We need an unpowered hand exoskeleton for people after a stroke who can still close their right hand but can't open it. It sits on the back of the hand: the wearer closes the fingers and thumb, and the device helps them open again. The clinic fits about 20 a year, each for one patient. Knuckles and middle joints should get at least 0.04 N m of opening help even in a fist, and the thumb joints 0.02. The therapist changes that joint by joint, in small steps, without tools. The index fingertip must open with the rest, for pinching; leave the other fingertips bare.

Travel: at least 70° at the knuckles, 75° at the middle joints, 8° of spread each way, and 50° of thumb swing across the palm. Stop the joints at both ends. The stops must take 20 N on both main segments of a finger at once, 20 N at the index tip or the thumb, and 10 N sideways on a first segment. Keep it under 250 g and within 60 mm above the back of the hand. It gets wiped with soapy water.

The first hand: knuckles about 20 mm apart, their axes 11 mm under the skin. Knuckle to middle joint is 42 mm on the index, 46 on the middle and ring, 37 on the little finger. Girths are 65 mm on the first segments (57 on the little finger), 57 on the second, 48 at the index tip and 71 at the thumb. Measurements are never perfect, so give me at least 4 mm of lengthwise adjustment per finger and thumb, with the device on the hand. Aim for €600 of parts and outside work per device. We're a small rehab workshop with one technician, and there's no money for moulds.

## Design

**What a fist does to the device**

The middle finger is the worst case. Its straps pull 26.5 and 56 mm ahead of the knuckle, so 20 N on both gives 20 × 82.5 = 1.65 N m. At the index tip, 20 N acts 34 mm from the middle joint (0.68 N m) and 8 mm from the end joint (0.16 N m). The knuckle's bands give a tenth of its 1.65 N m, so the stops size the links.

**Turning about a joint that has no room for a pin**

| Option | Result |
|---|---|
| Hinge pins beside each joint | A 65 mm girth is a 20.7 mm finger, on 20 mm pitch. No room. |
| Curved slide over the joint | At 25 mm radius, 80° takes 35 mm of slide plus its engaged length. The little finger's segment is 37 mm and needs a strap too. |
| Soft glove with elastics | It has no hard stop, and 0.15 N m at 11 mm squeezes the joint with 14 N. |
| Two linked parallelograms above the joint | The saddle turns about a point inside the finger. Chosen. |

At the knuckle, the crank and its guide stand on the base, 24 and 36.7 mm above the joint. A cross link and a tie carry the saddle. The highest boss is 61 mm above the joint, or 50 mm above the skin. A smaller copy works the middle joint.

On the index, a sector of an 8-tooth gear drives one of a 12-tooth gear, so the fingertip turns two thirds as far as the middle joint. The end joint has its own stops.

**Opening force in small steps**

Coil springs would need a stock of rates. Small latex-free bands hook on by hand, and one of twelve changes the straight knuckle by about 0.013 N m. Twelve bands of 0.028 N/mm, stretched from 9.5 to 36.6 mm, pull 9.1 N. On a lever of 16.8 mm that is 0.15 N m. In a fist the pull is 14.8 N on 5.6 mm, or 0.08 N m. These figures count stretch from the band's nominal size, so they need a bench test.

| Axis | Travel | Stop load, N m | Band torque, open to closed, N m |
|---|---|---|---|
| Knuckle, 4 | 80° | 1.65 | 0.15 to 0.08 |
| Middle joint, 4 | 88° | 0.68 on the index | 0.12 to 0.05; on the index 0.20 to 0.08, with twenty bands |
| Index end joint | 59° | 0.16 | shares the middle joint's |
| Spread, 4 | ±10° | 0.82 | none |
| Thumb swing | 60° | 1.3 | 0.03 or more at each thumb joint |
| Thumb abduction | −10 to 40° | 1.15 | as above |
| Thumb bend | 70° | 0.3 | as above |

**Pivots that don't bind**

There are no motors, so friction comes straight off the help. Each pivot of the finger linkages is a 2 mm shoulder screw through two flanged acetal sleeves, one pressed into each face of the inner link. The nut seats on the shoulder, so tightening can't take up the 0.2 mm side play. The worst pivot sees an estimated 310 N in a fist: 310 / (2 × 2 × 2.4) = 32 MPa on the sleeves.

The knuckle's guide meets its crank on a 9.9 mm lever, so the stop takes 1.65 / 0.0099 = 167 N. Hence 5 mm inner links and 2.5 mm outer pairs.

**Setting each knuckle on the hand**

Each finger hangs from a ladder of two rails, which slides in a swivel. A slotted nut clamps it from above, so the knuckle can be set 42.5 to 49 mm ahead of the nut. The nut's 10 mm head rubs at a radius of about 3.7 mm, so at 0.12 N m it and the M2.5 thread give about 0.12 / (0.00033 + 0.2 × 0.0037) = 112 N. With friction of 0.2 on two faces that holds 45 N, against 40 N from a fist. That is too little to count on once the nylon block creeps: the clamp needs more force or a positive catch.

The swivel turns on a post, and its peg ends the spread in a slot of the plate. The peg takes 0.82 / 0.011 = 75 N.

**A thumb that turns about its own base**

One upright pivot on the plate would drag the strap along the thumb. Instead, the swing axis leans 27° and the abduction axis 35° the other way, so they cross in the thumb's base joint. A slide in the arm gives 5 mm of length setting.

**Making twenty a year without moulds**

The €600 aim and the lack of moulds point to cut sheet, prints and bar work. Every pivot of the finger linkages uses the same sleeve. The clear links need no alcohol-proof plastic, since the device is wiped with soapy water.

| Pieces | Material | Process, and what it asks |
|---|---|---|
| Back plate | 6061-T6, 2 mm | Laser; edges rounded for the straps, countersinks drilled from the skin side; anodised |
| Index middle-joint links and toothed ties | 6061-T6, 5 and 2.5 mm | Laser, the teeth wire-cut; reamed and anodised |
| Rails, knuckle links, end-joint crank, cross and tie | Acrylic | Laser; flat outlines, reamed holes |
| Finger saddles, the other middle-joint links, blocks, thumb link, arm, slide and saddle | PA12 | Powder printing; bearing bores reamed |
| Toothed end-joint links, tip cap | Tough resin | Resin printing, teeth flat; reamed |
| Sleeves, rungs, band anchors | Acetal | Turned |
| Thumb hinge sleeves, index fork bushes | Brass | Turned |
| Spread posts | 42CrMo4 | Turned, tapped, hardened to 40 HRC and blackened |
| Block nuts, thumb base, swivels | 6061-T6 | Turned and milled; painted or anodised |
| Pad, liners | Foam | Cut |
| Straps, hook tabs | Hook-and-loop fabric | Cut; hand-strap tabs sewn |

The middle joint's links are nylon because they are small and an overload should dent them, not crack them. On the index, where the fingertip's load comes on top, they and the toothed ties are aluminium, which dents too. Saddles are printed to each patient's measure.

Screws, nuts, washers, heat-set inserts, keeper rings and bands are bought. There are no cables or hoses.

**Building and mending it**

1. Print the saddles to the hand, ream them and press in the sleeves, and the bushes in the index's fork.
2. Build each finger chain from the ladder outward. Mesh the index sectors with the finger straight.
3. Screw the posts to the plate, add the swivels, lay in the chains, and fit blocks and nuts.
4. Build the thumb and screw its base on from below.
5. Glue on the pad, thread the straps, set the lengths, and hook on the bands last.

With its nut and block off, a chain lifts out. Unhooking the bands removes all opening force.

**Check against the brief**

| Target | Verdict |
|---|---|
| 0.04 N m at finger joints in a fist | Calculated 0.08 and 0.05 before friction; to be tested. The middle joint's 0.048 leaves 0.008 for friction in seven pivots, which must be worked out; its anchors have room for twenty bands. The index shares its help with the fingertip, so with twelve bands its middle joint could drop below 0.04: it has 20 there, for 0.048 × 20 / 12 = 0.08. If the fingertip is to get 0.04 as well, it takes two thirds of that, 0.027, and leaves 0.053. |
| 0.02 N m at thumb joints | Estimated 0.03 or more; to be tested |
| Small steps, no tools | Met: one band in twelve at the fingers, one in twenty at the index's middle joint, one in six at the thumb. With two 16 mm bands at the thumb's swing, one would be half the torque. It has six strands, each a third as stiff: three 7.9 mm bands looped end to end. At the end of the swing they pull 6 × 0.028 / 3 × (82.8 − 23.7) = 3.3 N on a lever of 9.7 mm, or 0.03 N m. |
| Index tip opens, others bare | Met |
| 70° knuckle, 75° middle joint | Met at the stops: 80° and 88°. Past about 68° the index and little cuffs push the soft palm strap aside. That is 2° short of the need, so the strap must move back if it resists on the hand. |
| 8° spread | Met: 10°, once the neighbouring fingers move aside |
| 50° thumb swing | Met: 60°, but only with the thumb abducted under the plate |
| 20 N on both segments, closing | To be tested; estimated peak 35 MPa in the knuckle acrylic, against about 70 in a single pull. Laser-cut edges and repeated fists lower that, so the test must repeat the load. The ladder's clamp must be made surer first |
| 20 N on both segments, opening | To be tested at that load. Both straps, 79.5 and 109 mm ahead of the spread post, put 20 × 188.5 N mm = 3.8 N m on it. Its tapped root has a section modulus of 4.84 mm³, so it sees 3770 / 4.84 = 780 MPa: 7075 aluminium would yield at about 500, the hardened steel at about 1100. That leaves out the notch at the root, a sharp corner in the model: it needs a fillet, and its peak stress worked out. The foot takes 3.8 / 0.006 = 630 N at its rim, 4 mm out from the post. Over a width of 10 mm that is 630 × 4 × 6 / (10 × 1.5²) = 670 MPa; a 1 mm foot would see 1500. The swivel and the 2 mm back plate are aluminium, as plastics aren't expected to hold either. The plate may still bed in at its countersink, so that seat and the plate's bending round the foot must be calculated. |
| 20 N at the index tip | Missed: the second saddle's bores, in nylon, must still be worked out for this load. Nylon links would be expected to yield locally at bores and stop, and resin ties are unproven, so on the index these links and ties are aluminium, at some cost and weight. The first saddle's fork, which holds the same pins, is bushed in brass. |
| 20 N at the thumb, 10 N sideways | To be tested |
| Under 250 g | To be weighed: estimated at about 235 g. Some 35 g of that is the price of the metal plate, swivels, posts and index links |
| 60 mm above the hand | Met: 50 mm |
| Stops at both ends | Met: every joint has them |
| First hand's lengths and girths | Saddles and cuffs are drawn to them, with the knuckles 20 to 22 mm apart and 17 − 2 − 4 = 11 mm under the skin; to be tried on the hand |
| 4 mm of adjustment | Met: 6.5 mm at the fingers, 5 mm at the thumb. On this hand the ring finger and the thumb start at their short ends. |
| Soapy water | Met by the plastics and the anodised aluminium; straps, blackened screws and posts should be dried. Drying can't reach the screws' shoulders inside their sleeves, so the blackened steel stays open: it needs a stainless grade or a rustproof coating |
| €600 | Not costed; served by sheet, prints and shared sleeves, but the metal parts count against it; parts and outside work must be priced before release |

Latex rules out wearers who are allergic to it, and the therapist handles the bands too, so they are a latex-free kind. Their pull must be measured and their number set to suit.

The model that follows doesn't yet have a second saddle for the index that is worked out for its fingertip's load, a surer clamp for the ladders, a fillet at the spread posts' roots, or rustproof screws and posts. These must be settled before its release.

design.py (build123d, millimetres) builds the pieces and their assembly, and ends with product, the parts list, where each made piece names the folder of its shop programs. Part 1 of 2:

FILE: design.py
"""Passive exoskeleton for the right hand: rubber bands open four finger chains and a thumb arm."""

import math
from collections import defaultdict
from itertools import zip_longest
from typing import NamedTuple

from build123d import *


# Back plate
PLATE_TOP = 44  # over the lowest point of the straps
PLATE_T = 2
PAD_T = 4
PAD_INSET = 2
KEY_HOLE = 3.5  # in the pad, under each countersunk screw
PLATE_HOLE = 2.7
PLATE_CORNER = 3
PLATE_SIDE, PLATE_NOSE, PLATE_REAR = 10.5, 11.5, 14  # from the middle of a strap to the corners beside it
REAR_BEVEL = 8.5  # the two corners at the wrist are cut off
PLATE_FRONT, FRONT_STEP = 2.5, 5  # each step of the front edge: behind its knuckle, and half its width
GRID_ANGLE = -8
WRIST_GRID, WRIST_PITCH = (84, 17), 10.7
THUMB_GRID, THUMB_PITCH = (59, -4.6), 8.3
THUMB_GRID_HOLES = [(-1, 1), (0, 1), (1, 1), (-2, 0), (-1, 0), (0, 0), (1, 0), (-2, -1), (0, -1), (1, -1)]

# Fasteners: thread -> sizes. Each screw has a lock nut or a locking patch. Where an M2 screw bears on plastic it
# is tightened to 0.04 N m, an M2.5 screw to 0.12 and an M3 to 0.2 N m; a pivot's nut to 0.08 N m, steel on steel.
CAP_HEAD = {2: (3.8, 2, 1.5), 3: (5.5, 3, 2.5)}  # ISO 4762: across, high, key
SUNK_HEAD = {2: (4.5, 1.3), 2.5: (5.6, 1.5)}  # ISO 10642: across, key
NUT = {1.6: (3.2, 1.3)}  # ISO 4032: across flats, high
SQUARE_NUT = (4, 1.2)  # DIN 562 M2: across flats, high
HEX_HEAD = (5, 1.7)  # ISO 4017 M2.5: across flats, high
PAN_HEAD = (5, 2.1, 2.8, 0.6)  # ISO 7045 M2.5: across, high, and the span and width of its cross recess
BUTTON_HEAD = (5.7, 1.65, 2)  # ISO 7380 M3: across, high, key
WASHER = {3: (7, 0.5)}  # ISO 7089: across, thick
CLEAR = {2: 2.2, 2.5: 2.7, 3: 3.2}
PITCH = {2: 0.4, 2.5: 0.45, 3: 0.5}
INSERT, BEND_INSERT, ARM_INSERT = (2, 3, 4), (3, 4, 6), (3, 4, 4)  # heat-set: thread, across, long
RUN_OUT, DRILL_POINT = 1.2, 118

# Pivots: a ground shoulder screw passes through two reamed outer plates and through two flanged acetal sleeves,
# one pressed into each face of the inner link; their flanges take the thrust. The nut seats on the shoulder, so
# no plastic is clamped. Flanges and rungs are faced to suit the sheet as measured.
INNER_T, OUTER_T, GAP = 5, 2.5, 6
WIDTH = GAP + 2 * OUTER_T  # also the length of the shoulder
SIDE_PLAY = 0.2
RUNNING_FIT, SLIP_FIT, PRESS_FIT = 0.1, 0.02, 0.02  # a tighter press would craze the acrylic
LEAD = 0.3  # lead-in chamfers and broken edges
PIVOT_D, PIVOT_THREAD, PIVOT_END = 2, 1.6, 2
PIVOT_HEAD = (4, 1, 1.3)  # across, high, key
PIVOT_BORE = 3.3
SLEEVE_D, SLEEVE_BORE = PIVOT_BORE + PRESS_FIT, PIVOT_D + RUNNING_FIT
SLEEVE_LENGTH, SLEEVE_LEAD = 2.8, 0.2
FLANGE_D, FLANGE_T = 5, (GAP - SIDE_PLAY - INNER_T) / 2
INNER_BOSS, OUTER_BOSS, OUTER_WAIST = 3.2, 3, 4.4
LINK_FILLET = 2
PARALLEL = 8  # between the two pivots of a pair
STOP_GAP = 0.02  # stop faces touch, and are drawn this far apart
ROOM = 0.3  # between printed faces that pass each other
FLIP = Rot(180, 0, 0)


def polar(radius, angle):
    return Vector(radius, 0).rotate(Axis.Z, angle)


def bearing_of(point):
    return math.degrees(math.atan2(point.Y, point.X))


class Linkage:
    """Two linked parallelograms that turn a saddle about the origin, which lies in the wearer's joint.

    Seen from the thumb side: x toward the wrist, y up. The crank (a, c, c2) and its guide (a2, c1) stand on
    the base; the cross link (b, c, c1) and its tie (b2, c2) stand on the saddle. The guide meets the crank
    when the joint is straight, and again at the end of the travel.
    """

    def __init__(self, base, saddle, travel, lever=None, parallel=PARALLEL, lean=None):
        self.a, self.b, self.travel = Vector(base), Vector(saddle), travel
        touch = 2 * math.degrees(math.asin((INNER_BOSS + STOP_GAP / 2) / parallel))
        self.lean = lean or (bearing_of(self.b) - bearing_of(self.a) + touch) / 2
        self.a2 = self.a + polar(parallel, bearing_of(self.b) - self.lean)
        toe = (self.a2 - self.a).rotate(Axis.Z, touch)
        self.b2 = self.b + (lever or toe)
        self.c, self.c1, self.c2 = self.a + self.b, self.a2 + self.b, self.a + self.b2
        self.waist = stop_waist(parallel, self.lean + travel, INNER_BOSS)


def stop_waist(parallel, angle, boss):
    """The width of two parallel links whose bosses meet each other's flanks at this angle of their parallelogram."""
    return 2 * (polar(parallel, angle).Y - boss - STOP_GAP)


class Gear(NamedTuple):
    teeth: int
    formed: int  # teeth of the sector
    shift: float  # in modules, as the next
    addendum: float


# Sector gears between the middle and the end joint of the index finger
MODULE, PRESSURE_ANGLE, BACKLASH, DEDENDUM, ROOT_FILLET = 1, 25, 0.15, 1.2, 0.35
PINION, WHEEL = Gear(8, 3, 0.15, 0.9), Gear(12, 4, -0.15, 1)
END_RATIO = PINION.teeth / WHEEL.teeth
GEAR_CENTRES = MODULE * (PINION.teeth + WHEEL.teeth) / 2

# Heights of the pivots over each joint
KNUCKLE_PARALLEL = 14
KNUCKLE = Linkage((4, 24), (-11.5, 20), 80, lever=polar(17, 147), parallel=KNUCKLE_PARALLEL, lean=55)
MIDDLE = Linkage((4, 16.5), (-8.5, 15), 88, lean=47.5)
END_LEVER = polar(7, 150)
END = Linkage((1.5, 14.5), (-5.5, 13.6), MIDDLE.travel * END_RATIO, lever=END_LEVER)
# The end joint has stops of its own: the outer links meet when it is straight, the inner links when it is bent
END_OUTER_WAIST = stop_waist(PARALLEL, END.lean, OUTER_BOSS)
END_INNER_WAIST = stop_waist(END_LEVER.length, bearing_of(END_LEVER) - bearing_of(END.a) + END.travel, INNER_BOSS)
KNUCKLE_DEPTH = 17  # under the plate's top
END_JOINT = Vector(MIDDLE.b2.X - math.sqrt(GEAR_CENTRES**2 - (END.a2.Y - MIDDLE.b2.Y) ** 2) - END.a2.X, 0)

# Knuckle links, sized for a fist on the stop (1.65 N m): the guide's belly meets the crank's foot on a lever of
# 9.9, and the crank's knee when the finger is straight
KNUCKLE_BOSS, SLIM_BOSS, CROSS_KNEE = 4.2, 3.6, 5.2
BENT = polar(KNUCKLE_PARALLEL, KNUCKLE.lean + KNUCKLE.travel)  # the guide from the crank, along and across it
STRAIGHT = polar(KNUCKLE_PARALLEL, KNUCKLE.lean)
BELLY, BELLY_ROUND = BENT.Y - KNUCKLE_BOSS - STOP_GAP, 3
CRANK_KNEE = STRAIGHT.Y - BELLY - STOP_GAP
CRANK_WAIST, CRANK_WAIST_AT, CRANK_HOLLOW = 3.8, 8, 15  # the waist from the crank's middle line
CROSS_THROAT, GUIDE_BACK, LINK_HOLLOW = 3.7, 2.7, 30  # the hollow backs, from the middle lines
TIE_WAIST = 4
MIDDLE_KNEE = 4.3  # the front of the middle joint's crank bulges at its knee


class Anchor(NamedTuple):
    """A spool for bands: a foot, a stem and a head."""

    length: float
    foot: float
    head: float
    crown: float
    head_d: float = 5
    foot_d: float = 4.5

    @property
    def seat(self):
        """Of a band, in the middle of the stem."""
        return Pos(0, 0, (self.foot + self.length - self.head) / 2)


# Band anchors: each finger band starts nearly square to its lever, so its torque rises a tenth and then falls
MIDDLE_TAIL = MIDDLE.c1 + Vector(-1.5, 7)
MIDDLE_ANCHOR = END_JOINT + END.a2  # on the index finger it is also the wheel's pivot
KNOB_STEM_D, KNOB_THREAD = 3.2, 2
KNOB = Anchor(4, 1.1, 0.7, 0.3, 6.8, 6.8)  # twelve bands lie 1 under the rims of its groove, twenty 0.5
LONG_POST = Anchor(10.2, 1.1, 2.4, 0.4, 5.4)
BAND_POST, WHITE_KNOB = Anchor(7, 4.6, 0.8, 0.3, 5.4), Anchor(8, 5.4, 1, 0.5, 5.4)  # tall feet lift the swing band clear of the deck
POST_RECESS = (PIVOT_HEAD[0] + SIDE_PLAY, 1.2)  # the screw's head is sunk in a long post
HOOK_FOOT_D, HOOK_GROOVE, HOOK_HEAD_D, HOOK_HEAD = 4.5, 2, 5, 1
KEEPER_BORE, KEEPER_CORD = 3, 1.5
# Latex-free bands, 0.028 N/mm each, work at 1.8 to 4.3 times their free length. Twelve give 0.15 N m at the straight
# knuckle and 0.08 when it is bent, 0.12 and 0.05 N m at the middle joint; the index finger's twenty give 0.20 and
# 0.08 there. Six bands, or six strands at the swing, give 0.03 to 0.06 N m at each thumb joint. Each bundle is
# drawn as one band
FULL_BAND, HEAVY_BAND, LIGHT_BAND = (2, 1.3), (2, 0.8), (1.2, 0.5)  # a bundle's width and wall, stretched

# Ladder, from the knuckle
RAIL_T = 3
LADDER_W = GAP + 2 * RAIL_T
RUNG_D, RUNG_FIRST, RUNG_PITCH, RUNG_COUNT, RUNG_HEIGHT = 3.2, 17, 10.5, 3, 25.5
RUNGS = [Vector(RUNG_FIRST + k * RUNG_PITCH, RUNG_HEIGHT) for k in range(RUNG_COUNT)]
REACH = (42.5, 49)  # from the block's nut to the knuckle: the ladder slides in its swivel
RAIL_END, INDEX_RAIL_END = REACH[1] + 8.5, REACH[1] + 3  # the index finger's rails end short of the thumb link
TOE_END, TOE_H, TOE_CORNER = REACH[1] + 5.5, 1.3, 0.5  # their toes run on under it, and bear on the swivel when the finger is pushed up
TAIL_NOTCH = Vector(REACH[1] + 2, 28.5)  # the thumb link's corner swings in here
RAIL_FOOT, RAIL_TOP = KNUCKLE_DEPTH + SIDE_PLAY, 31
RAIL_NOSE = 13
RAIL_THROAT, RAIL_CORNER = 10, 1  # the radius between nose and back, and those of the tail
RAIL_WINDOW, RAIL_WINDOW_W = [Vector(10.5, 25.2), Vector(10.5, 29.7)], 5.6
RAIL_HEEL, RAIL_RAMP, RAIL_RELIEF = 29, 4, 2.2  # ahead of the heel the rail clears the palm strap
HEEL_LENGTH, TAIL_FROM = 2, 33  # behind the heel the rail's tail steps up onto the swivel

# Base block and its slotted nut, which clamps the rails on the swivel from above; heights over the plate
BLOCK_FRONT, BLOCK_REAR, BLOCK_T, BLOCK_CORNER = 6.5, 7.5, 2.5, 0.6
BLOCK_AT = RAIL_TOP - KNUCKLE_DEPTH
RIB_LENGTH, RIB_DEPTH = 3.5, 2.5  # keeps the block square between the rails
NUT_HEAD_D, NUT_HEAD, NUT_CROWN = 10, 2.4, 1.5
NUT_SLOT_W, NUT_SLOT_DEPTH = 1, 1.2
CLAMP_SCREW, NUT_D, NUT_LENGTH, NUT_THREAD = 2.5, 3.9, 9, 7.5

# Spread post: a screw from below clamps its foot on the plate, and one from above keeps the swivel on it
POST_AT, POST_BORE, POST_SCREW = 5.5, 4, 2.5  # the first behind the block's nut
POST_FOOT_D, POST_FOOT, POST_LENGTH = 12, 1.5, 11.6
POST_D = POST_BORE - RUNNING_FIT

# Swivel: the rails lie in its two grooves, and its peg ends the spread in a slot of the plate
SPREAD = 10  # each way
SWIVEL_FRONT, SWIVEL_REAR, SWIVEL_WALL = 8, 8.7, 1.2
LEDGE, LIP_TOP, TOWER_TOP = 4.2, 6.2, POST_LENGTH - RUNNING_FIT
GROOVE_W, TONGUE_W = RAIL_T + SIDE_PLAY, GAP - SIDE_PLAY
HEAD_POCKET = (HEX_HEAD[0] + SIDE_PLAY, HEX_HEAD[1] + SIDE_PLAY)  # holds the clamp screw's head: across flats, deep
POCKET_RUN = 1  # each way across the finger: a slot with round ends, which a cutter can mill
SPREAD_PEG, SPREAD_PEG_D, SPREAD_PEG_H = Vector(-11, 0), 4.8, 3.1  # from the post
SPUR_END, SPUR_H = POST_AT + POST_FOOT_D / 2, 2.5  # a spur bears on the rim of the post's foot when the finger is pushed up


class Cuff(NamedTuple):
    size: str
    radius: float  # inside the strap
    width: float
    drop: float  # of the strap's lower half
    thick: float = 0.8


# Saddles: a crescent on the finger, a foam liner under it and a strap of back-to-back hook-and-loop tape over it.
# The cuffs are drawn round girths of 65, 57, 48 and 71.
FIRST_CUFF, SECOND_CUFF, TIP_CUFF = Cuff("First", 9.5, 13, 5), Cuff("Second", 8.5, 10, 4), Cuff("Tip", 7.5, 8, 3)
THUMB_CUFF = Cuff("Thumb", 12, 12.5, 0, 1)
FIRST_CUFF_FROM, SECOND_CUFF_AT, TIP_CUFF_AT = 13, -10, -8  # from the middle joint, the middle joint and the end joint
CUFF_RISE = 1.5  # of the strap's centre over the joints
SHELL_T, SHELL_ARC, SHELL_RIM, SHELL_EDGE = 1.5, 52, 2.5, 0.4
GUARD_D, GUARD_ARC, GUARD_LIFT = 4.4, 42, 1  # a bar on each side of a first saddle, over the strap
LINER_T, LINER_ARC = 1, 42
STRAP_PLAY = 0.5
LAP, LAP_GAP, LAP_STEP = 125, 0.05, 1  # degrees of hooked tape, and the way up onto it
PULL_TAB = 5  # stands free at the end of a finger strap
FOOTING_SINK, FOOTING_ROOF = 1, 1.8  # the bridge over the strap: into the shell, and over the strap
KEEL, KEEL_SETBACK = 15, 3  # lower corners of a first saddle's web
WINDOW_FLOOR, WINDOW_TOP, WINDOW_ROUND = 17.5, 22.5, 3  # the corners' centres of a window in that web
SHORT_WINDOW, LONG_WINDOW = (18, 16), (14, 15)  # its front at floor and top, from the middle joint
WINDOW_REAR = (-18, -23)  # likewise, from the knuckle
CHIN = MIDDLE.b + Vector(-8.5, 0)  # root of a second saddle's nose
NOSE_FORK = 0.4  # how far down that nose its fork is cut


class Saddle(NamedTuple):
    name: str
    phalanx: float  # from the knuckle to the middle joint, printed to the wearer's measure
    cuff: Cuff
    window: tuple = ()
    pin_bore: float = PIVOT_D  # in the fork, wider where it is bushed

    @property
    def cuff_at(self):
        return FIRST_CUFF_FROM + self.cuff.width / 2 - self.phalanx


SHORT, LONG, LITTLE = Saddle("Short saddle", 42, FIRST_CUFF, SHORT_WINDOW, PIVOT_BORE), Saddle("Long saddle", 46, FIRST_CUFF, LONG_WINDOW), Saddle("Little saddle", 37, SECOND_CUFF)


class Finger(NamedTuple):
    block: tuple
    fan: float
    reach: float
    saddle: Saddle
    slot: float  # how the slot of the block's nut stands
    side: int = 1  # of the anchors: toward the thumb, or away from it
    tabs: int = 1  # of the straps' free ends, likewise
    posts: tuple = ()  # anchors that are long white posts, which take more bands
    keepers: bool = False
    geared: bool = False
    rail: str = "Rail"

    @property
    def base(self):
        """On the plate under the block's nut, x toward the wrist."""
        return Pos(*self.block, PLATE_TOP) * Rot(0, 0, -self.fan)

    @property
    def post(self):
        return self.base * Pos(POST_AT, 0)

    @property
    def knuckle(self):
        """In the knuckle, y up and z toward the thumb."""
        return self.base * Pos(-self.reach, 0, -KNUCKLE_DEPTH) * Rot(90, 0, 0)


FINGERS = {
    "index": Finger((28, -8), 3.5, 47.5, SHORT, 35, posts=("top", "saddle", "spare", "wheel"), keepers=True, geared=True, rail="Index rail"),
    "middle": Finger((34, 9), 8, 47.5, LONG, 110),
    "ring": Finger((40, 27), 10, 42.5, LONG, 15, tabs=-1),
    "little": Finger((48.5, 43.5), 13, 44.5, LITTLE, 145, side=-1, tabs=-1, posts=("saddle", "spare")),
}


class HandStrap(NamedTuple):
    middle: tuple
    angle: float
    edge: float  # from the middle to the plate's edges
    bar: float  # between an edge and its slot
    depth: float  # under the plate's top
    corner: float
    lap: float  # how far round the corner the hook tabs reach

    @property
    def place(self):
        return Pos(*self.middle) * Rot(0, 0, self.angle)

    def point(self, along, across):
        return (self.place * Pos(along, across)).position


# Hand straps of loop tape: each end comes up through its slot and turns down outside, where a sewn hook tab holds it
PALM, WRIST = HandStrap((7, 21.3), -20, 43.5, 4, 37, 16, 55), HandStrap((82.6, 10.2), -10, 33.5, 7.5, 44, 22, 36)
STRAP_W, STRAP_T, STRAP_BEND, STRAP_SLOT = 16, 1, 1, 3
HOOKS_T, STRAP_TAIL = 0.8, 10  # past the hooks a free tail is left to pull

# Thumb link: x toward the wrist, -y out along the link, z = 0 under its deck
THUMB_POST, THUMB_ANGLE = (46.5, -10), 18
LINK_T, LINK_LIFT = 8, 8.5  # the second over the plate
NECK_W, NECK_FILLET, LINK_CORNER, LINK_EDGE = 10, 2.5, 1.5, 1.5
DECK_W, DECK_FROM, DECK_TO = 18.5, 14, 32
TAB_W, TAB_FROM, TAB_TO, TAB_STEP, TAB_DROP = 11, 30.5, 38, 1.1, 1.2
DECK_HOLE, DECK_HOLES_AT, DECK_HOLE_PITCH, DECK_HOLE_ROWS = 1.6, 22.5, 6, 12
DECK_POCKET, DECK_POCKET_DEPTH = (6, 12), 6  # from below, over the horns' web and clear of the neck's root
DECK_BOSS = 1.5  # under the band's post
DECK_ANCHOR = Vector(DECK_HOLE_ROWS / 2, -DECK_HOLES_AT - DECK_HOLE_PITCH, LINK_T + DECK_BOSS)
HORN_W, HORN_TIP, HORN_GAP = 4, DECK_FROM, 0.1  # two horns meet the plate's edge at the ends of the swing; the gap in degrees
HORN_SPAN, HORN_ROOT, HORN_WEB, HORN_DROP = 18, 26, 2.5, 11
SWING_KNOB = Vector(WRIST_GRID) + polar(WRIST_PITCH, GRID_ANGLE)  # in a hole of the wrist grid

# Apron and fork. The arm's hinge stands square to the apron, so that its axis runs down into the thumb's base joint.
SLOPE = 35
APRON = Plane((0, -40.5, -6), (1, 0, 0), Vector(0, 0, 1).rotate(Axis.X, SLOPE))
APRON_W, APRON_SHIFT, APRON_BACK, APRON_LENGTH, APRON_T = 19.5, 4, 4.5, 13, 4
APRON_ANCHOR = (10.5, -10)
ABDUCTION = (-10, 40)
FORK_GAP, FORK_CHEEK = 7.4, 5
FORK_STOPS, FORK_REACH = (50, 130), 11.5  # the fork's back is a sector, whose two faces stop the arm

# Thumb base. Its spigot leans, so that the swing's axis crosses the abduction's in the thumb's base joint
THUMB_JOINT = APRON.origin - APRON.z_dir * 35
SWING, SWING_LEAN = (0, 60), 27
SWING_SEAT = Pos(THUMB_JOINT) * Rot(-SWING_LEAN, 0, 0) * Pos(0, 0, 36)  # the base's shoulder, z along its spigot
BASE_FOOT = SWING_SEAT.inverse() * Pos(0, 0, -LINK_LIFT)  # the plate's top, from that shoulder
BASE_D, BASE_H, BASE_BEVEL = 14, 10.5, 2.2
BASE_SCREW, BASE_SCREWS = 2.5, [(-4.4, -5.5), (4.4, -5.5)]
SPIGOT_BORE, SPIGOT_SCREW, SPIGOT_THREAD = 5.5, 3, 6.5
HUB_D, HUB_RISE, LINK_HUB = 11, 6, 10  # the last from the shoulder to the seat of the sunk washer
SEAT_RIM = 1  # round that seat, where it runs out at the neck's end
SPIGOT_D, SPIGOT_H = SPIGOT_BORE - RUNNING_FIT, LINK_HUB + RUNNING_FIT

# Thumb arm and slide: the arm's origin lies on the apron, in the hinge's axis
ARM_BORE, HUB_R = 4.5, 5
ARM_SLEEVE_D, HUB_W = ARM_BORE - RUNNING_FIT, FORK_GAP - 2 * SIDE_PLAY
DROOP, BEAM_SKEW = 3, 7
BEAM = APRON.location.inverse() * Pos(0, -31.8, -5) * Rot(0, -DROOP, BEAM_SKEW)
BEAM_W, BEAM_TOP, BEAM_UNDER, BEAM_ROUND, BEAM_RIDGE = 14.4, 4.3, 7, 5, 1.5
BEAM_FROM, BEAM_SEAM, BEAM_TO, BEAM_EDGE = 11.2, 27, 46.5, 1
ROOT_LENGTH, ROOT_SIDE = 15, 1.3
BEAM_POCKET_AT, BEAM_POCKET, BEAM_POCKET_ROUND = (-20.5, 2), (9, 7, 8.5), 2  # from below, beside the hook
FLANK = Plane((0, -BEAM_RIDGE, BEAM_TOP), (1, 0, 0), APRON.z_dir)
FLANK_SCREWS = [(-30.3, -3), (-37.3, -3)]
FLANK_ANCHOR, WING_END, WING_W = (-43, -11), 14, 10.7  # the anchor's insert stands clear of the tenon's pocket
TENON_LENGTH, TENON_WALL, TENON_PLAY, TENON_CORNER = 18, 1.8, 0.15, 0.5
TENON_WEB, SLIDE_TRAVEL = 2, 5  # the slide's two screws clamp it in a T-slot of the tenon, to the thumb's length
SLOT_DEPTH, CHANNEL_W, CHANNEL_H = 4.8, SQUARE_NUT[0] + ROOM, SQUARE_NUT[1] + ROOM

# Thumb saddle: the origin lies on its pivot, under the slide and over the thumb's knuckle
BEND = 70
BEND_PIVOT, LUG_R, LUG_H = Vector(-42.5, 10.5, -BEAM_UNDER), 4.2, 8
SADDLE_T = 6
BEND_GAP = SADDLE_T + 2 * SIDE_PLAY
BEND_PEG, PEG_D, PEG_H, PEG_PLAY = polar(6, -100), 3, 2, 0.4  # a stop peg in an arc slot
BEND_LEVER, BEND_HOOK, BEND_HOOK_LENGTH = polar(14, -95), Vector(-18, -4.5, -BEAM_UNDER), BEND_GAP + HOOK_GROOVE  # outboard of the thumb
THUMB_CUFF_AT, THUMB_TAB_TURN = Vector(-14, 0, -20), -65
THUMB_LIP_W, THUMB_LIP_H, THUMB_LIP, THUMB_NECK = 7, 1.5, 2, 3.2


# ---------------------------------------------------------------- sketches that several pieces share


def bars(points, width):
    """Straight bars with round ends from point to point."""
    with BuildSketch() as sketch:
        for start, end in zip(points, points[1:]):
            with Locations((start + end) / 2):
                SlotCenterToCenter((end - start).length, width, rotation=bearing_of(end - start))
    return sketch.sketch


def link_outline(pivots, boss, waist):
    """A waisted link with a boss at each pivot; the first pivot is its origin."""
    points = [pivot - pivots[0] for pivot in pivots]
    with BuildSketch() as sketch:
        add(bars(points, waist))
        with Locations(points):
            Circle(boss)
        necks = [v for v in sketch.vertices() if len({e.geom_type for e in sketch.edges() if e.distance_to(v) < 1e-5}) == 2]
        fillet(necks, LINK_FILLET)
    return sketch.sketch


def belt(*wheels):
    """The outline of a belt that runs anticlockwise round wheels (centre, radius); a negative radius presses it in."""
    runs = []
    for (start, first), (end, second) in zip(wheels, wheels[1:] + wheels[:1]):
        side = bearing_of(end - start) - math.degrees(math.acos((first - second) / (end - start).length))
        runs.append((start + polar(first, side), end + polar(second, side)))
    with BuildSketch() as sketch:
        with BuildLine():
            for (start, end), (onward, _) in zip(runs, runs[1:] + runs[:1]):
                Line(start, end)
                TangentArc(end, onward, tangent=end - start)
        make_face()
    return sketch.sketch


def bore(diameter, depth):
    """A reamed hole with a lead-in, at the current locations."""
    CounterSinkHole(diameter / 2, diameter / 2 + LEAD, depth, counter_sink_angle=90)


def insert_hole(insert, deeper=0):
    """A hole for a heat-set insert, at the current locations."""
    Hole(insert[1] / 2, insert[2] + deeper)


def web(corners, radius):
    """A plate round these corners, grown by the radius."""
    with BuildSketch() as sketch:
        with BuildLine():
            Polyline(*corners, close=True)
        make_face()
        offset(amount=radius)
    return sketch.sketch


def sector(gear, first):
    """Involute teeth on their root circle, anticlockwise from the angle of the first."""
    pitch, pressure = MODULE * gear.teeth / 2, math.radians(PRESSURE_ANGLE)
    base, root, tip = pitch * math.cos(pressure), pitch + (gear.shift - DEDENDUM) * MODULE, pitch + (gear.shift + gear.addendum) * MODULE
    thickness = MODULE * (math.pi / 2 + 2 * gear.shift * math.tan(pressure)) - BACKLASH / 2

    def involute(radius):
        angle = math.acos(min(base / radius, 1))
        return math.tan(angle) - angle

    def half(radius):
        return math.degrees(thickness / 2 / pitch + involute(pitch) - involute(radius))

    with BuildSketch() as tooth:
        with BuildLine():
            for side in (1, -1):
                flank = Spline([polar(r, side * half(r)) for r in (base + (tip - base) * (k / 5) ** 2 for k in range(6))])
                Line((0, 0), flank @ 0)
            ThreePointArc(polar(tip, half(tip)), (tip, 0), polar(tip, -half(tip)))
        make_face()
    with BuildSketch() as sketch:
        with PolarLocations(0, gear.formed, first, gear.formed * 360 / gear.teeth):
            add(tooth.sketch)
        Circle(root)
        feet = [edge @ end for edge in sketch.edges().filter_by(GeomType.LINE) for end in (0, 1) if (edge @ end).length < root + 1e-3]
        fillet([v for v in sketch.vertices() if any((Vector(v) - foot).length < 1e-5 for foot in feet)], ROOT_FILLET)
    return sketch.sketch


def stop_slot(peg, diameter, start, end):
    """The arc slot in which a stop peg travels from one angle to the other."""
    trim = math.degrees((PEG_PLAY / 2 - STOP_GAP) / peg.length)
    with BuildSketch() as sketch:
        with BuildLine(mode=Mode.PRIVATE):
            arc = CenterArc((0, 0), peg.length, bearing_of(peg) + start + trim, end - start - 2 * trim)
        SlotArc(arc, diameter + PEG_PLAY)
    return sketch.sketch


def crescent(cuff):
    """A saddle's section, about the centre of its strap."""
    with BuildSketch() as sketch:
        Circle(cuff.radius)
        with Locations((0, -SHELL_T)):
            Circle(cuff.radius, mode=Mode.SUBTRACT)
        Rectangle(2 * polar(cuff.radius, SHELL_ARC).Y, cuff.radius, align=(Align.CENTER, Align.MIN), mode=Mode.INTERSECT)
        fillet(sketch.vertices(), SHELL_EDGE)
    return sketch.sketch


def tunnel(cuff):
    """The way of a strap over its saddle."""
    with BuildSketch() as sketch:
        Circle(cuff.radius + cuff.thick + ROOM)
        Circle(cuff.radius, mode=Mode.SUBTRACT)
    return sketch.sketch


def across(x):
    """The plane across a finger, at the centre of a strap."""
    return Plane((x, CUFF_RISE, 0), (0, 0, -1), (1, 0, 0))


def tapped_outline(thread, depth):
    """Half section of a blind tapped hole from z = 0: the thread, the drilled run-out and the drill's point."""
    major, core, bottom = thread / 2, (thread - PITCH[thread]) / 2, depth + RUN_OUT
    with BuildSketch(Plane.XZ) as sketch:
        Polygon((0, 0), (major, 0), (major, depth), (core, depth), (core, bottom), (0, bottom + core / math.tan(math.radians(DRILL_POINT / 2))), align=None)
    return sketch.sketch


def hook_outline(length):
    """Half section of a band hook that hangs under z = 0: foot, groove and head."""
    with BuildSketch(Plane.XZ) as sketch:
        Rectangle(KNOB_STEM_D / 2, length, align=(Align.MIN, Align.MAX))
        Rectangle(HOOK_FOOT_D / 2, length - HOOK_GROOVE, align=(Align.MIN, Align.MAX))
        with Locations((0, -length)):
            Rectangle(HOOK_HEAD_D / 2, HOOK_HEAD, align=(Align.MIN, Align.MAX))
        fillet(sketch.vertices().group_by(Axis.X)[-1], SHELL_EDGE)
    return sketch.sketch


def hook(length):
    with BuildPart() as part:
        revolve(hook_outline(length), Axis.Z)
    return part.part


def beam_corners(inset, flank):
    """Corners of the thumb arm's section, set in from its flank and from its other faces."""
    slope = math.radians(SLOPE)
    side, floor, top = BEAM_W / 2 - inset, inset - BEAM_UNDER, BEAM_TOP - inset
    ridge = flank / math.sin(slope) - inset / math.tan(slope) - BEAM_RIDGE
    return [(-side, floor), (side, floor), (side, top), (ridge, top), (-side, top - (ridge + side) * math.tan(slope))]


def beam_outline():
    """The thumb arm's section: a round back, and a flank that slopes outward."""
    with BuildSketch() as sketch:
        Polygon(*beam_corners(0, 0), align=None)
        fillet(sketch.vertices().group_by(Axis.Y)[-1], BEAM_ROUND)
        fillet(sketch.vertices().group_by(Axis.Y)[0], BEAM_EDGE)
    return sketch.sketch


def tenon_outline(play=0):
    """The screws draw its flank against the slide; the other faces have play."""
    with BuildSketch() as sketch:
        Polygon(*beam_corners(TENON_WALL - play, TENON_WALL), align=None)
        fillet(sketch.vertices().group_by(Axis.Y)[-1].sort_by(Axis.X)[-1], BEAM_ROUND - TENON_WALL + play)
        fillet(sketch.vertices().group_by(Axis.Y)[0], TENON_CORNER)
    return sketch.sketch


# ---------------------------------------------------------------- back plate, pad and straps


def thumb_grid(column, row):
    return Vector(THUMB_GRID) + Vector(column, row).rotate(Axis.Z, GRID_ANGLE) * THUMB_PITCH


def on_plate(place):
    return Vector(place.position.X, place.position.Y)


THUMB = Pos(*THUMB_POST, PLATE_TOP) * Rot(0, 0, THUMB_ANGLE)
LINK = THUMB * Pos(0, 0, LINK_LIFT)
SUNK_HOLES = [  # place and thread
    *[(on_plate(finger.post), POST_SCREW) for finger in FINGERS.values()],
    *[(on_plate(THUMB * Pos(point)), BASE_SCREW) for point in BASE_SCREWS],
    (SWING_KNOB, KNOB_THREAD),
]


def plate_outline():
    steps = [on_plate(finger.base * Pos(PLATE_FRONT - finger.reach, side * FRONT_STEP)) for finger in reversed(FINGERS.values()) for side in (1, -1)]
    with BuildSketch() as sketch:
        with BuildLine():
            Polyline(
                PALM.point(-PLATE_NOSE, -PALM.edge), PALM.point(PLATE_SIDE, -PALM.edge),
                WRIST.point(-PLATE_SIDE, -WRIST.edge), WRIST.point(PLATE_SIDE, -WRIST.edge),
                WRIST.point(PLATE_REAR, REAR_BEVEL - WRIST.edge), WRIST.point(PLATE_REAR, WRIST.edge - REAR_BEVEL),
                WRIST.point(PLATE_SIDE, WRIST.edge), WRIST.point(-PLATE_SIDE, WRIST.edge),
                PALM.point(PLATE_SIDE, PALM.edge), PALM.point(-PLATE_NOSE, PALM.edge),
                *steps[:-1], close=True,
            )
        make_face()
        fillet(sketch.vertices(), PLATE_CORNER)
    return sketch.sketch


def plate_blank():
    """The outline with its strap slots, its two fields of holes and the slots for the swivels' pegs."""
    with BuildSketch() as sketch:
        add(plate_outline())
        for strap in (PALM, WRIST):
            with Locations(strap.place), GridLocations(1, 2 * (strap.edge - strap.bar) - STRAP_SLOT, 1, 2):
                RectangleRounded(STRAP_W + 2 * STRAP_PLAY, STRAP_SLOT, STRAP_PLAY, mode=Mode.SUBTRACT)
        with Locations(Pos(WRIST_GRID) * Rot(0, 0, GRID_ANGLE)), GridLocations(WRIST_PITCH, WRIST_PITCH, 3, 3):
            Circle(PLATE_HOLE / 2, mode=Mode.SUBTRACT)
        with Locations([thumb_grid(*hole) for hole in THUMB_GRID_HOLES]):
            Circle(PLATE_HOLE / 2, mode=Mode.SUBTRACT)
        with Locations([Pos(0, 0, -PLATE_TOP) * finger.post for finger in FINGERS.values()]):
            add(stop_slot(SPREAD_PEG, SPREAD_PEG_D, -SPREAD, SPREAD), mode=Mode.SUBTRACT)
    return sketch.sketch


def make_back_plate():
    with BuildPart() as part:
        extrude(plate_blank(), PLATE_T)
        for point, thread in SUNK_HOLES:  # from the skin side
            with Locations(Pos(point) * Rot(180, 0, 0)):
                CounterSinkHole(PLATE_HOLE / 2, SUNK_HEAD[thread][0] / 2, counter_sink_angle=90)
    return part.part


def make_pad():
    with BuildPart() as part:
        with BuildSketch():
            add(plate_outline())
            offset(amount=-PAD_INSET)
            for strap in (PALM, WRIST):
                with Locations(strap.place), GridLocations(1, 2 * strap.edge, 1, 2):
                    RectangleRounded(2 * (PLATE_REAR + PAD_INSET), 2 * (strap.bar + STRAP_SLOT + STRAP_T), PAD_INSET, mode=Mode.SUBTRACT)
            with Locations([point for point, _ in SUNK_HOLES]):
                Circle(KEY_HOLE / 2, mode=Mode.SUBTRACT)
        extrude(amount=PAD_T)
    return part.part


def course(start, heading, runs):
    """A line from its straight runs (a length) and its arcs (radius and angle, positive to the left)."""
    point, way = Vector(start), polar(1, heading)
    with BuildLine() as line:
        for run in filter(None, runs):
            edge = JernArc(point, way, *run) if isinstance(run, tuple) else Line(point, point + way * run)
            point, way = edge @ 1, edge % 1
    return line.wire()


def strap_levels(strap):
    """Of a hand strap's middle: the side of its loop, the plate's underside, and the start of its lower corners."""
    return strap.edge + STRAP_BEND - STRAP_T / 2 - HOOKS_T, -PLATE_T - STRAP_T / 2, STRAP_T / 2 - strap.depth + strap.corner


def hand_strap_line(strap):
    """The middle of a strap that runs under the hand, up through each slot, over the bar and down its own outside."""
    (side, under, corner), bend, step = strap_levels(strap), STRAP_BEND + STRAP_T / 2, STRAP_T + HOOKS_T
    half = course((0, corner - strap.corner), 0, [
        side - strap.corner, (strap.corner, 90), under - bend - corner,
        (bend, 90), strap.bar - step, (bend, -90), PLATE_T - 2 * STRAP_BEND, (bend, -90), strap.bar, (bend, -90),
        -STRAP_BEND - corner, (strap.corner + step, -strap.lap), STRAP_TAIL,
    ])
    return Wire([*half.edges(), *half.mirror(Plane.YZ).edges()])


def hooks_line(strap):
    """The middle of a hook tab, between a hand strap and its tail."""
    (side, under, corner), step = strap_levels(strap), (STRAP_T + HOOKS_T) / 2
    top = under - STRAP_BEND - STRAP_T / 2
    return course((side + step, top), -90, [top - corner, (strap.corner + step, -strap.lap)])


def cuff_line(cuff):
    """The middle of a strap that goes once round its finger, laps its own start and ends in a tab at the side."""
    radius, step, start = cuff.radius + cuff.thick / 2, cuff.thick + LAP_GAP, polar(1, LAP - 180)
    inset = (step * start.X - LAP_STEP * start.Y) / (1 - start.X)
    ease = -(step + inset) * start.Y - LAP_STEP * start.X
    return course(start * radius - Vector(0, cuff.drop), LAP + 90, [
        (radius, -LAP), cuff.drop, (radius, -180), cuff.drop + ease,
        (radius - inset, LAP - 180), LAP_STEP, (radius + step, -LAP), cuff.drop + PULL_TAB,
    ])


def liner_line(cuff):
    with BuildLine() as line:
        CenterArc((0, -SHELL_T), cuff.radius - LINER_T / 2, 90 - LINER_ARC, 2 * LINER_ARC)
    return line.wire()


def strip(line, thick, width):
    """A strap or liner of even thickness along its middle line."""
    sides = [[edge.position_at(u) + edge.tangent_at(u).rotate(Axis.Z, turn) * thick / 2 for edge in line.order_edges() for u in (0, 0.5, 1)] for turn in (90, -90)]
    with BuildPart() as part:
        with BuildSketch():
            with BuildLine():
                for side in sides:
                    for edge, start, middle, end in zip(line.order_edges(), side[::3], side[1::3], side[2::3]):
                        Line(start, end) if edge.geom_type == GeomType.LINE else ThreePointArc(start, middle, end)
                for end in (0, -1):
                    Line(sides[0][end], sides[1][end])
            make_face()
        extrude(amount=width / 2, both=True, dir=(0, 0, 1))
    return part.part


def liner_length(cuff):
    return cuff.width + 2 * SHELL_RIM


def make_palm_strap():
    return strip(hand_strap_line(PALM), STRAP_T, STRAP_W)


def make_wrist_strap():
    return strip(hand_strap_line(WRIST), STRAP_T, STRAP_W)


def make_palm_hooks():
    return strip(hooks_line(PALM), HOOKS_T, STRAP_W)


def make_wrist_hooks():
    return strip(hooks_line(WRIST), HOOKS_T, STRAP_W)


def make_first_strap():
    return strip(cuff_line(FIRST_CUFF), FIRST_CUFF.thick, FIRST_CUFF.width)


def make_second_strap():
    return strip(cuff_line(SECOND_CUFF), SECOND_CUFF.thick, SECOND_CUFF.width)


def make_tip_strap():
    return strip(cuff_line(TIP_CUFF), TIP_CUFF.thick, TIP_CUFF.width)


def make_thumb_strap():
    return strip(cuff_line(THUMB_CUFF), THUMB_CUFF.thick, THUMB_CUFF.width)


def make_first_liner():
    return strip(liner_line(FIRST_CUFF), LINER_T, liner_length(FIRST_CUFF))


def make_second_liner():
    return strip(liner_line(SECOND_CUFF), LINER_T, liner_length(SECOND_CUFF))


def make_tip_liner():
    return strip(liner_line(TIP_CUFF), LINER_T, liner_length(TIP_CUFF))


def make_thumb_liner():
    return strip(liner_line(THUMB_CUFF), LINER_T, liner_length(THUMB_CUFF))


# ---------------------------------------------------------------- ladder


def rail(end, toe=False):
    """The knuckle is its origin. Its heel bears on the plate when the finger is pressed down."""
    relief, tail = RAIL_FOOT + RAIL_RELIEF, KNUCKLE_DEPTH + LEDGE
    rear = [(TOE_END, tail), (TOE_END, tail + TOE_H), (TAIL_NOTCH.X, TAIL_NOTCH.Y)] if toe else [(end, tail)]
    with BuildPart() as part:
        with BuildSketch() as sketch:
            nose = [KNUCKLE.a, Vector(RAIL_NOSE, relief + SLIM_BOSS), Vector(RUNG_FIRST, RAIL_TOP - SLIM_BOSS), KNUCKLE.a2]
            add(web(nose, SLIM_BOSS))
            heel = [(RAIL_HEEL - RAIL_RAMP, relief), (RAIL_HEEL, RAIL_FOOT), (RAIL_HEEL + HEEL_LENGTH, RAIL_FOOT), (TAIL_FROM, tail)]
            Polygon((RAIL_NOSE, relief), *heel, *rear, (end, RAIL_TOP), (RAIL_NOSE, RAIL_TOP), align=None)
            fillet(sketch.vertices().filter_by_position(Axis.Y, RAIL_TOP - ROOM, RAIL_TOP + ROOM).sort_by(Axis.X)[0], RAIL_THROAT)
            fillet(sketch.vertices().sort_by_distance(heel[-1])[0], LINK_FILLET)
            fillet(sketch.vertices().filter_by_position(Axis.X, REACH[1], RAIL_END + ROOM), TOE_CORNER if toe else RAIL_CORNER)
            add(bars(RAIL_WINDOW, RAIL_WINDOW_W), mode=Mode.SUBTRACT)
        extrude(amount=RAIL_T)
        with Locations(KNUCKLE.a, KNUCKLE.a2, *RUNGS):
            Hole(PIVOT_D / 2)
    return part.part


def make_rail():
    return rail(RAIL_END)


def make_index_rail():
    return rail(INDEX_RAIL_END, toe=True)


def make_swivel():
    """The origin lies on the plate, under the block's nut."""
    length, middle = SWIVEL_FRONT + SWIVEL_REAR, (SWIVEL_REAR - SWIVEL_FRONT) / 2
    with BuildPart() as part:
        with BuildSketch(Plane.XY.offset(POST_FOOT)):
            with Locations((middle, 0)):
                RectangleRounded(length, TONGUE_W + 2 * (GROOVE_W + SWIVEL_WALL), BLOCK_CORNER)
        extrude(amount=LIP_TOP - POST_FOOT)
        with Locations((0, 0, LIP_TOP)):  # a tower round the post
            Box(SWIVEL_REAR, TONGUE_W, TOWER_TOP - LIP_TOP, align=(Align.MIN, Align.CENTER, Align.MIN))
        with BuildSketch(Plane.XZ):  # the spur
            Polygon((SWIVEL_REAR, POST_FOOT), (SPUR_END, POST_FOOT), (SPUR_END, SPUR_H), (SWIVEL_REAR, LIP_TOP), align=None)
        extrude(amount=TONGUE_W / 2, both=True)
        with Locations((middle, 0, LEDGE)), GridLocations(1, GAP + RAIL_T, 1, 2):
            Box(length, GROOVE_W, LIP_TOP, align=(Align.CENTER, Align.CENTER, Align.MIN), mode=Mode.SUBTRACT)
        with Locations(SPREAD_PEG + Vector(POST_AT, 0, POST_FOOT)):
            Cylinder(SPREAD_PEG_D / 2, SPREAD_PEG_H, align=(Align.CENTER, Align.CENTER, Align.MAX))
        chamfer(part.faces().sort_by(Axis.Z)[0].edges(), LEAD)
        with BuildSketch(Plane.XY.offset(POST_FOOT)):
            add(bars([Vector(0, -POCKET_RUN), Vector(0, POCKET_RUN)], HEAD_POCKET[0]))
        extrude(amount=HEAD_POCKET[1], mode=Mode.SUBTRACT)
        with Locations((0, 0, TOWER_TOP)):
            CounterBoreHole(CLEAR[CLAMP_SCREW] / 2, (NUT_D + SIDE_PLAY) / 2, TOWER_TOP - LIP_TOP, TOWER_TOP)
        with Locations(Pos(POST_AT, 0, POST_FOOT) * FLIP):
            bore(POST_BORE, TOWER_TOP)
    return part.part


def make_base_block():
    """It lies on the rails, and its nut draws it down."""
    with BuildPart() as part:
        with BuildSketch():
            with Locations(((BLOCK_REAR - BLOCK_FRONT) / 2, 0)):
                RectangleRounded(BLOCK_FRONT + BLOCK_REAR, LADDER_W, BLOCK_CORNER)
        extrude(amount=BLOCK_T)
        with Locations((-BLOCK_FRONT, 0)):
            Box(RIB_LENGTH, TONGUE_W, RIB_DEPTH, align=(Align.MIN, Align.CENTER, Align.MAX))
        chamfer(part.faces().sort_by(Axis.Z)[0].edges(), LEAD)
        with Locations((0, 0, BLOCK_T)):
            bore(NUT_D + SIDE_PLAY, BLOCK_T)
    return part.part


def make_block_nut():
    """A sleeve nut with a slotted head."""
    with BuildPart() as part:
        with BuildSketch(Plane.XZ) as sketch:
            Rectangle(NUT_D / 2, NUT_LENGTH, align=Align.MIN)
            with Locations((0, NUT_LENGTH)):
                Rectangle(NUT_HEAD_D / 2, NUT_HEAD, align=Align.MIN)
            fillet(sketch.vertices().group_by(Axis.Y)[-1].sort_by(Axis.X)[-1], NUT_CROWN)
            chamfer(sketch.vertices().group_by(Axis.Y)[0].sort_by(Axis.X)[-1], LEAD)
        revolve(axis=Axis.Z)
        revolve(tapped_outline(CLAMP_SCREW, NUT_THREAD), Axis.Z, mode=Mode.SUBTRACT)
        with Locations((0, 0, NUT_LENGTH + NUT_HEAD)):
            Box(NUT_HEAD_D + 2, NUT_SLOT_W, 2 * NUT_SLOT_DEPTH, mode=Mode.SUBTRACT)
    return part.part


def make_spread_post():
    """Tapped through, for its two screws."""
    with BuildPart() as part:
        add(stepped(POST_FOOT_D, POST_FOOT, POST_D, POST_LENGTH))
        Hole(POST_SCREW / 2)
    return part.part


# ---------------------------------------------------------------- links


def inner_link(pivots, outline, printed=False):
    """A thick link, reamed for its sleeves."""
    with BuildPart() as part:
        extrude(outline, INNER_T, dir=(0, 0, 1))
        if printed:
            chamfer(part.faces().filter_by(Plane.XY).edges(), LEAD)
        with Locations([pivot - pivots[0] + Vector(0, 0, INNER_T) for pivot in pivots]):
            bore(PIVOT_BORE, INNER_T)
    return part.part


def plain_inner_link(waist, *pivots, printed=False):
    return inner_link(pivots, link_outline(pivots, INNER_BOSS, waist), printed)


def outer_plate(pivots, outline):
    """One thin plate of a pair, reamed for its shoulder screws."""
    with BuildPart() as part:
        extrude(outline, OUTER_T, dir=(0, 0, 1))
        with Locations([pivot - pivots[0] for pivot in pivots]):
            Hole(PIVOT_D / 2)
    return part.part


def outer_link(*pivots, waist=OUTER_WAIST):
    return outer_plate(pivots, link_outline(pivots, OUTER_BOSS, waist))


def beside_crank(along, aside):
    """A point of the knuckle's crank or guide, from its foot; aside is toward the wrist."""
    return Vector(along, -aside).rotate(Axis.Z, bearing_of(KNUCKLE.b))


def make_knuckle_crank():
    """Its waist leaves the guide's belly only the foot and the knee to meet."""
    knee, tip = KNUCKLE.c - KNUCKLE.a, KNUCKLE.c2 - KNUCKLE.a
    waist = beside_crank(CRANK_WAIST_AT, CRANK_WAIST + CRANK_HOLLOW)
    throat = knee + polar(KNUCKLE_BOSS + CRANK_HOLLOW, (bearing_of(knee) + bearing_of(tip - knee)) / 2 + 90)
    outline = belt((Vector(), KNUCKLE_BOSS), (waist, -CRANK_HOLLOW), (knee, CRANK_KNEE), (tip, KNUCKLE_BOSS), (throat, -CRANK_HOLLOW))
    return inner_link((KNUCKLE.a, KNUCKLE.c, KNUCKLE.c2), outline)


def make_knuckle_guide():
    top = KNUCKLE.c1 - KNUCKLE.a2
    belly = [(beside_crank(along, BELLY_ROUND - BELLY), BELLY_ROUND) for along in (top.length - STRAIGHT.X + ROOM, -BENT.X - ROOM)]
    back = beside_crank(top.length / 2, GUIDE_BACK + LINK_HOLLOW)
    return inner_link((KNUCKLE.a2, KNUCKLE.c1), belt((Vector(), KNUCKLE_BOSS), (back, -LINK_HOLLOW), (top, KNUCKLE_BOSS), *belly))


def make_knuckle_cross():
    knee, top = KNUCKLE.c - KNUCKLE.b, KNUCKLE.c1 - KNUCKLE.b
    throat = knee + polar(CROSS_THROAT + LINK_HOLLOW, (bearing_of(knee) + bearing_of(top - knee)) / 2 - 90)
    outline = belt((Vector(), OUTER_BOSS), (throat, -LINK_HOLLOW), (top, SLIM_BOSS), (knee, CROSS_KNEE))
    return outer_plate((KNUCKLE.b, KNUCKLE.c, KNUCKLE.c1), outline)


def make_knuckle_tie():
    pivots = KNUCKLE.b2, KNUCKLE.c2
    return outer_plate(pivots, link_outline(pivots, INNER_BOSS, TIE_WAIST))


def make_middle_crank():
    """Its back is waisted, for the guide's stop; its front is full."""
    pivots, knee = (MIDDLE.a, MIDDLE.c, MIDDLE.c2), MIDDLE.c - MIDDLE.a
    with BuildSketch() as outline:
        add(belt((Vector(), INNER_BOSS), (MIDDLE.c2 - MIDDLE.a, INNER_BOSS), (knee + polar(MIDDLE_KNEE - INNER_BOSS, bearing_of(knee) + 90), INNER_BOSS)))
        split(bisect_by=Plane((0, 0, 0), z_dir=knee.rotate(Axis.Z, 90)))
        add(link_outline(pivots, INNER_BOSS, MIDDLE.waist))
    return inner_link(pivots, outline.sketch, printed=True)


def make_middle_guide():
    return plain_inner_link(MIDDLE.waist, MIDDLE.a2, MIDDLE.c1, printed=True)


def make_middle_cross():
    """Its tail carries the band's anchor."""
    tail = [MIDDLE.c1 - MIDDLE.b, MIDDLE_TAIL - MIDDLE.b]
    with BuildPart() as part:
        add(outer_link(MIDDLE.b, MIDDLE.c, MIDDLE.c1))
        extrude(bars(tail, 2 * OUTER_BOSS - LEAD), OUTER_T)
        with Locations(tail):
            Hole(PIVOT_D / 2)
    return part.part


def make_middle_tie():
    return outer_link(MIDDLE.b2, MIDDLE.c2)


def make_index_crank():
    """The index finger's middle links are metal, for the load at its tip."""
    return make_middle_crank()


def make_index_guide():
    return make_middle_guide()


def make_index_cross():
    return make_middle_cross()

def make_pinion_link():
    """The index finger's middle tie, with the sector that drives the end joint."""
    top = MIDDLE.c2 - MIDDLE.b2
    with BuildPart() as part:
        with BuildSketch():
            add(sector(PINION, bearing_of(MIDDLE_ANCHOR - MIDDLE.b2)))
            add(bars([Vector(), top], OUTER_WAIST))
            with Locations(top):
                Circle(OUTER_BOSS)
        extrude(amount=OUTER_T)
        with Locations((0, 0), top):
            Hole(PIVOT_D / 2)
    return part.part


def make_wheel_link():
    """The end joint's guide, with the driven sector."""
    top, pitch = END.c1 - END.a2, 360 / WHEEL.teeth
    last = bearing_of(MIDDLE.b2 - MIDDLE_ANCHOR) + pitch / 2
    first = last - (WHEEL.formed - 1) * pitch
    fan = [polar(2 * GEAR_CENTRES, angle) for angle in (first - pitch / 2, (first + last) / 2, bearing_of(top))]
    with BuildPart() as part:
        with BuildSketch():
            add(sector(WHEEL, first))
            Polygon((0, 0), *fan, align=None, mode=Mode.INTERSECT)
            add(link_outline((END.a2, END.c1), OUTER_BOSS, END_OUTER_WAIST))
        extrude(amount=OUTER_T)
        with Locations((0, 0), top):
            Hole(PIVOT_D / 2)
    return part.part


def make_end_crank():
    return outer_link(END.a, END.c, END.c2, waist=END_OUTER_WAIST)


def make_end_cross():
    return plain_inner_link(END_INNER_WAIST, END.b, END.c, END.c1)


def make_end_tie():
    return plain_inner_link(END_INNER_WAIST, END.b2, END.c2)


# ---------------------------------------------------------------- saddles; each has the joint behind it as its origin


def footing(cuff, at):
    """The bridge that stands on a saddle's two rims."""
    with BuildSketch() as sketch:
        with Locations((at, CUFF_RISE + cuff.radius - FOOTING_SINK)):
            Rectangle(liner_length(cuff), FOOTING_SINK + cuff.thick + FOOTING_ROOF, align=(Align.CENTER, Align.MIN))
        fillet(sketch.vertices().group_by(Axis.Y)[-1], 1)
    return sketch.sketch


def on_web(*pivots):
    return [pivot + Vector(0, 0, INNER_T / 2) for pivot in pivots]


def guards(cuff):
    """Section of the two bars that join a saddle's rims outside the strap."""
    with BuildSketch() as sketch:
        with Locations([polar(cuff.radius + GUARD_LIFT, 90 + side * GUARD_ARC) for side in (1, -1)]):
            Circle(GUARD_D / 2)
        with Locations((0, -SHELL_T)):
            Circle(cuff.radius, mode=Mode.SUBTRACT)
    return sketch.sketch


def first_saddle(saddle):
    joint, cuff, at = Vector(-saddle.phalanx, 0), saddle.cuff, saddle.cuff_at
    low, high = joint + MIDDLE.a, joint + MIDDLE.a2
    heel, keel = Vector(low.X + PARALLEL, KEEL), Vector(KNUCKLE.b.X - KEEL_SETBACK, KEEL)
    with BuildPart() as part:
        extrude(across(at) * guards(cuff), liner_length(cuff) / 2, both=True)
        extrude(across(at) * crescent(cuff), liner_length(cuff) / 2, both=True)
        extrude(footing(cuff, at), INNER_T / 2, both=True)
        extrude(belt((heel, INNER_BOSS), (keel, INNER_BOSS), (KNUCKLE.b, KNUCKLE_BOSS), (KNUCKLE.b2, KNUCKLE_BOSS), (high, INNER_BOSS)), INNER_T / 2, both=True)
        extrude(web([low, Vector(low.X + PARALLEL / 2, KEEL), heel + Vector(0, LEAD), high], OUTER_BOSS), WIDTH / 2, both=True)
        with BuildSketch():  # fork for the middle joint's links
            add(web([low, high, high + MIDDLE.b, low + Vector(-PARALLEL, PARALLEL), low + Vector(-PARALLEL, 0)], INNER_BOSS + ROOM))
            with Locations(low):
                Rectangle(PARALLEL, 2 * PARALLEL, align=(Align.MAX, Align.CENTER))
        extrude(amount=GAP / 2, both=True, mode=Mode.SUBTRACT)
        if saddle.window:
            front, rear = [joint + Vector(x, y) for x, y in zip(saddle.window, (WINDOW_FLOOR, WINDOW_TOP))], list(zip(WINDOW_REAR, (WINDOW_FLOOR, WINDOW_TOP)))
            extrude(web([front[0], *rear, front[1]], WINDOW_ROUND), GAP / 2, both=True, mode=Mode.SUBTRACT)
        extrude(across(at) * tunnel(cuff), cuff.width / 2 + STRAP_PLAY, both=True, mode=Mode.SUBTRACT)
        with Locations(on_web(KNUCKLE.b, KNUCKLE.b2)):
            bore(PIVOT_BORE, INNER_T)
        with Locations(low, high):
            Hole(saddle.pin_bore / 2)
    return part.part


def make_short_saddle():
    return first_saddle(SHORT)


def make_long_saddle():
    return first_saddle(LONG)


def make_little_saddle():
    return first_saddle(LITTLE)


def second_saddle_blank(corners):
    """The shell and its bridge under a web round these corners."""
    with BuildPart() as part:
        extrude(across(SECOND_CUFF_AT) * crescent(SECOND_CUFF), liner_length(SECOND_CUFF) / 2, both=True)
        extrude(footing(SECOND_CUFF, SECOND_CUFF_AT), INNER_T / 2, both=True)
        extrude(web(corners, INNER_BOSS), INNER_T / 2, both=True)
        extrude(across(SECOND_CUFF_AT) * tunnel(SECOND_CUFF), SECOND_CUFF.width / 2 + STRAP_PLAY, both=True, mode=Mode.SUBTRACT)
    return part.part


def make_second_saddle():
    """Its forked nose carries the band's anchor."""
    with BuildPart() as part:
        add(second_saddle_blank([CHIN + Vector(LEAD, 0), MIDDLE.b, MIDDLE.b2]))
        extrude(bars([CHIN, MIDDLE_ANCHOR], 2 * OUTER_BOSS), WIDTH / 2, both=True)
        extrude(bars([MIDDLE_ANCHOR, MIDDLE_ANCHOR + (CHIN - MIDDLE_ANCHOR) * NOSE_FORK], 2 * INNER_BOSS), GAP / 2, both=True, mode=Mode.SUBTRACT)
        with Locations(on_web(MIDDLE.b, MIDDLE.b2)):
            bore(PIVOT_BORE, INNER_T)
        with Locations(MIDDLE_ANCHOR):
            Hole(PIVOT_D / 2)
    return part.part


def make_index_saddle():
    """Its nose carries the end joint's links."""
    pivots = [END_JOINT + END.a, MIDDLE.b, MIDDLE.b2, MIDDLE_ANCHOR]
    with BuildPart() as part:
        add(second_saddle_blank(pivots))
        with Locations(on_web(*pivots)):
            bore(PIVOT_BORE, INNER_T)
    return part.part


def make_tip_cap():
    toe, front = Vector(END.b2.X, END.b.Y), TIP_CUFF_AT - liner_length(TIP_CUFF) / 2
    with BuildPart() as part:
        extrude(web([toe, END.b, END.b2], OUTER_BOSS), WIDTH / 2, both=True)
        with BuildSketch():  # the front wall joins the two cheeks to the shell
            with Locations((front, END.b.Y)):
                Rectangle(SHELL_RIM - STRAP_PLAY, TIP_CUFF.radius, align=(Align.MIN, Align.MAX))
        extrude(amount=WIDTH / 2, both=True)
        with BuildSketch(across(TIP_CUFF_AT)):
            with Locations((0, -SHELL_T)):
                Circle(TIP_CUFF.radius)
        extrude(amount=liner_length(TIP_CUFF), both=True, mode=Mode.SUBTRACT)
        extrude(across(TIP_CUFF_AT) * crescent(TIP_CUFF), liner_length(TIP_CUFF) / 2, both=True)
        extrude(web([END.b, END.b + Vector(PARALLEL, 0), END.c2, END.b2], INNER_BOSS + ROOM), GAP / 2, both=True, mode=Mode.SUBTRACT)
        extrude(across(TIP_CUFF_AT) * tunnel(TIP_CUFF), TIP_CUFF.width / 2 + STRAP_PLAY, both=True, mode=Mode.SUBTRACT)
        with Locations(END.b, END.b2):
            Hole(PIVOT_D / 2)
    return part.part


# ---------------------------------------------------------------- thumb


def make_thumb_base():
    """Its shoulder is the origin; its foot is cut aslant, and two screws draw it onto the plate."""
    with BuildPart() as part:
        with Locations((0, 0, -BASE_H)):
            add(stepped(BASE_D, BASE_H, SPIGOT_D, BASE_H + SPIGOT_H))
        chamfer(part.edges().filter_by(GeomType.CIRCLE).group_by(SortBy.RADIUS)[-1].sort_by(Axis.Z)[-1], BASE_BEVEL)
        split(bisect_by=Plane(BASE_FOOT))
        revolve(Pos(0, 0, SPIGOT_H) * FLIP * tapped_outline(SPIGOT_SCREW, SPIGOT_THREAD), Axis.Z, mode=Mode.SUBTRACT)
        with Locations([BASE_FOOT * Pos(point) * FLIP for point in BASE_SCREWS]):
            Hole(BASE_SCREW / 2, BASE_H)
    return part.part


def horns():
    """Two horns whose faces lie on the plate's edge at the ends of the swing, and the web between them."""
    with BuildPart() as part:
        with BuildSketch() as plan:
            with Locations((0, -HORN_ROOT)):
                Rectangle(HORN_SPAN, HORN_WEB, align=(Align.CENTER, Align.MIN))
                with GridLocations(HORN_SPAN - HORN_W, 1, 2, 1):
                    Rectangle(HORN_W, HORN_ROOT - HORN_TIP, align=(Align.CENTER, Align.MIN))
            fillet(plan.vertices(), SHELL_EDGE)
        extrude(amount=-HORN_DROP)
        for angle in (SWING[0] - HORN_GAP, SWING[1] + HORN_GAP):
            under = (LINK * SWING_SEAT * Rot(0, 0, -angle) * SWING_SEAT.inverse()).inverse() * Pos(0, 0, PLATE_TOP - PLATE_T)
            extrude(under * plate_outline(), 2 * HORN_DROP, dir=Plane(under).z_dir, mode=Mode.SUBTRACT)
            split(bisect_by=Plane(under))
    return part.part


def fork_back():
    """The sector that joins the fork's two cheeks."""
    with BuildSketch() as sketch:
        with BuildLine():
            arc = CenterArc((0, 0), FORK_REACH, FORK_STOPS[0], FORK_STOPS[1] - FORK_STOPS[0])
            Polyline(arc @ 1, (0, 0), arc @ 0)
        make_face()
    return sketch.sketch
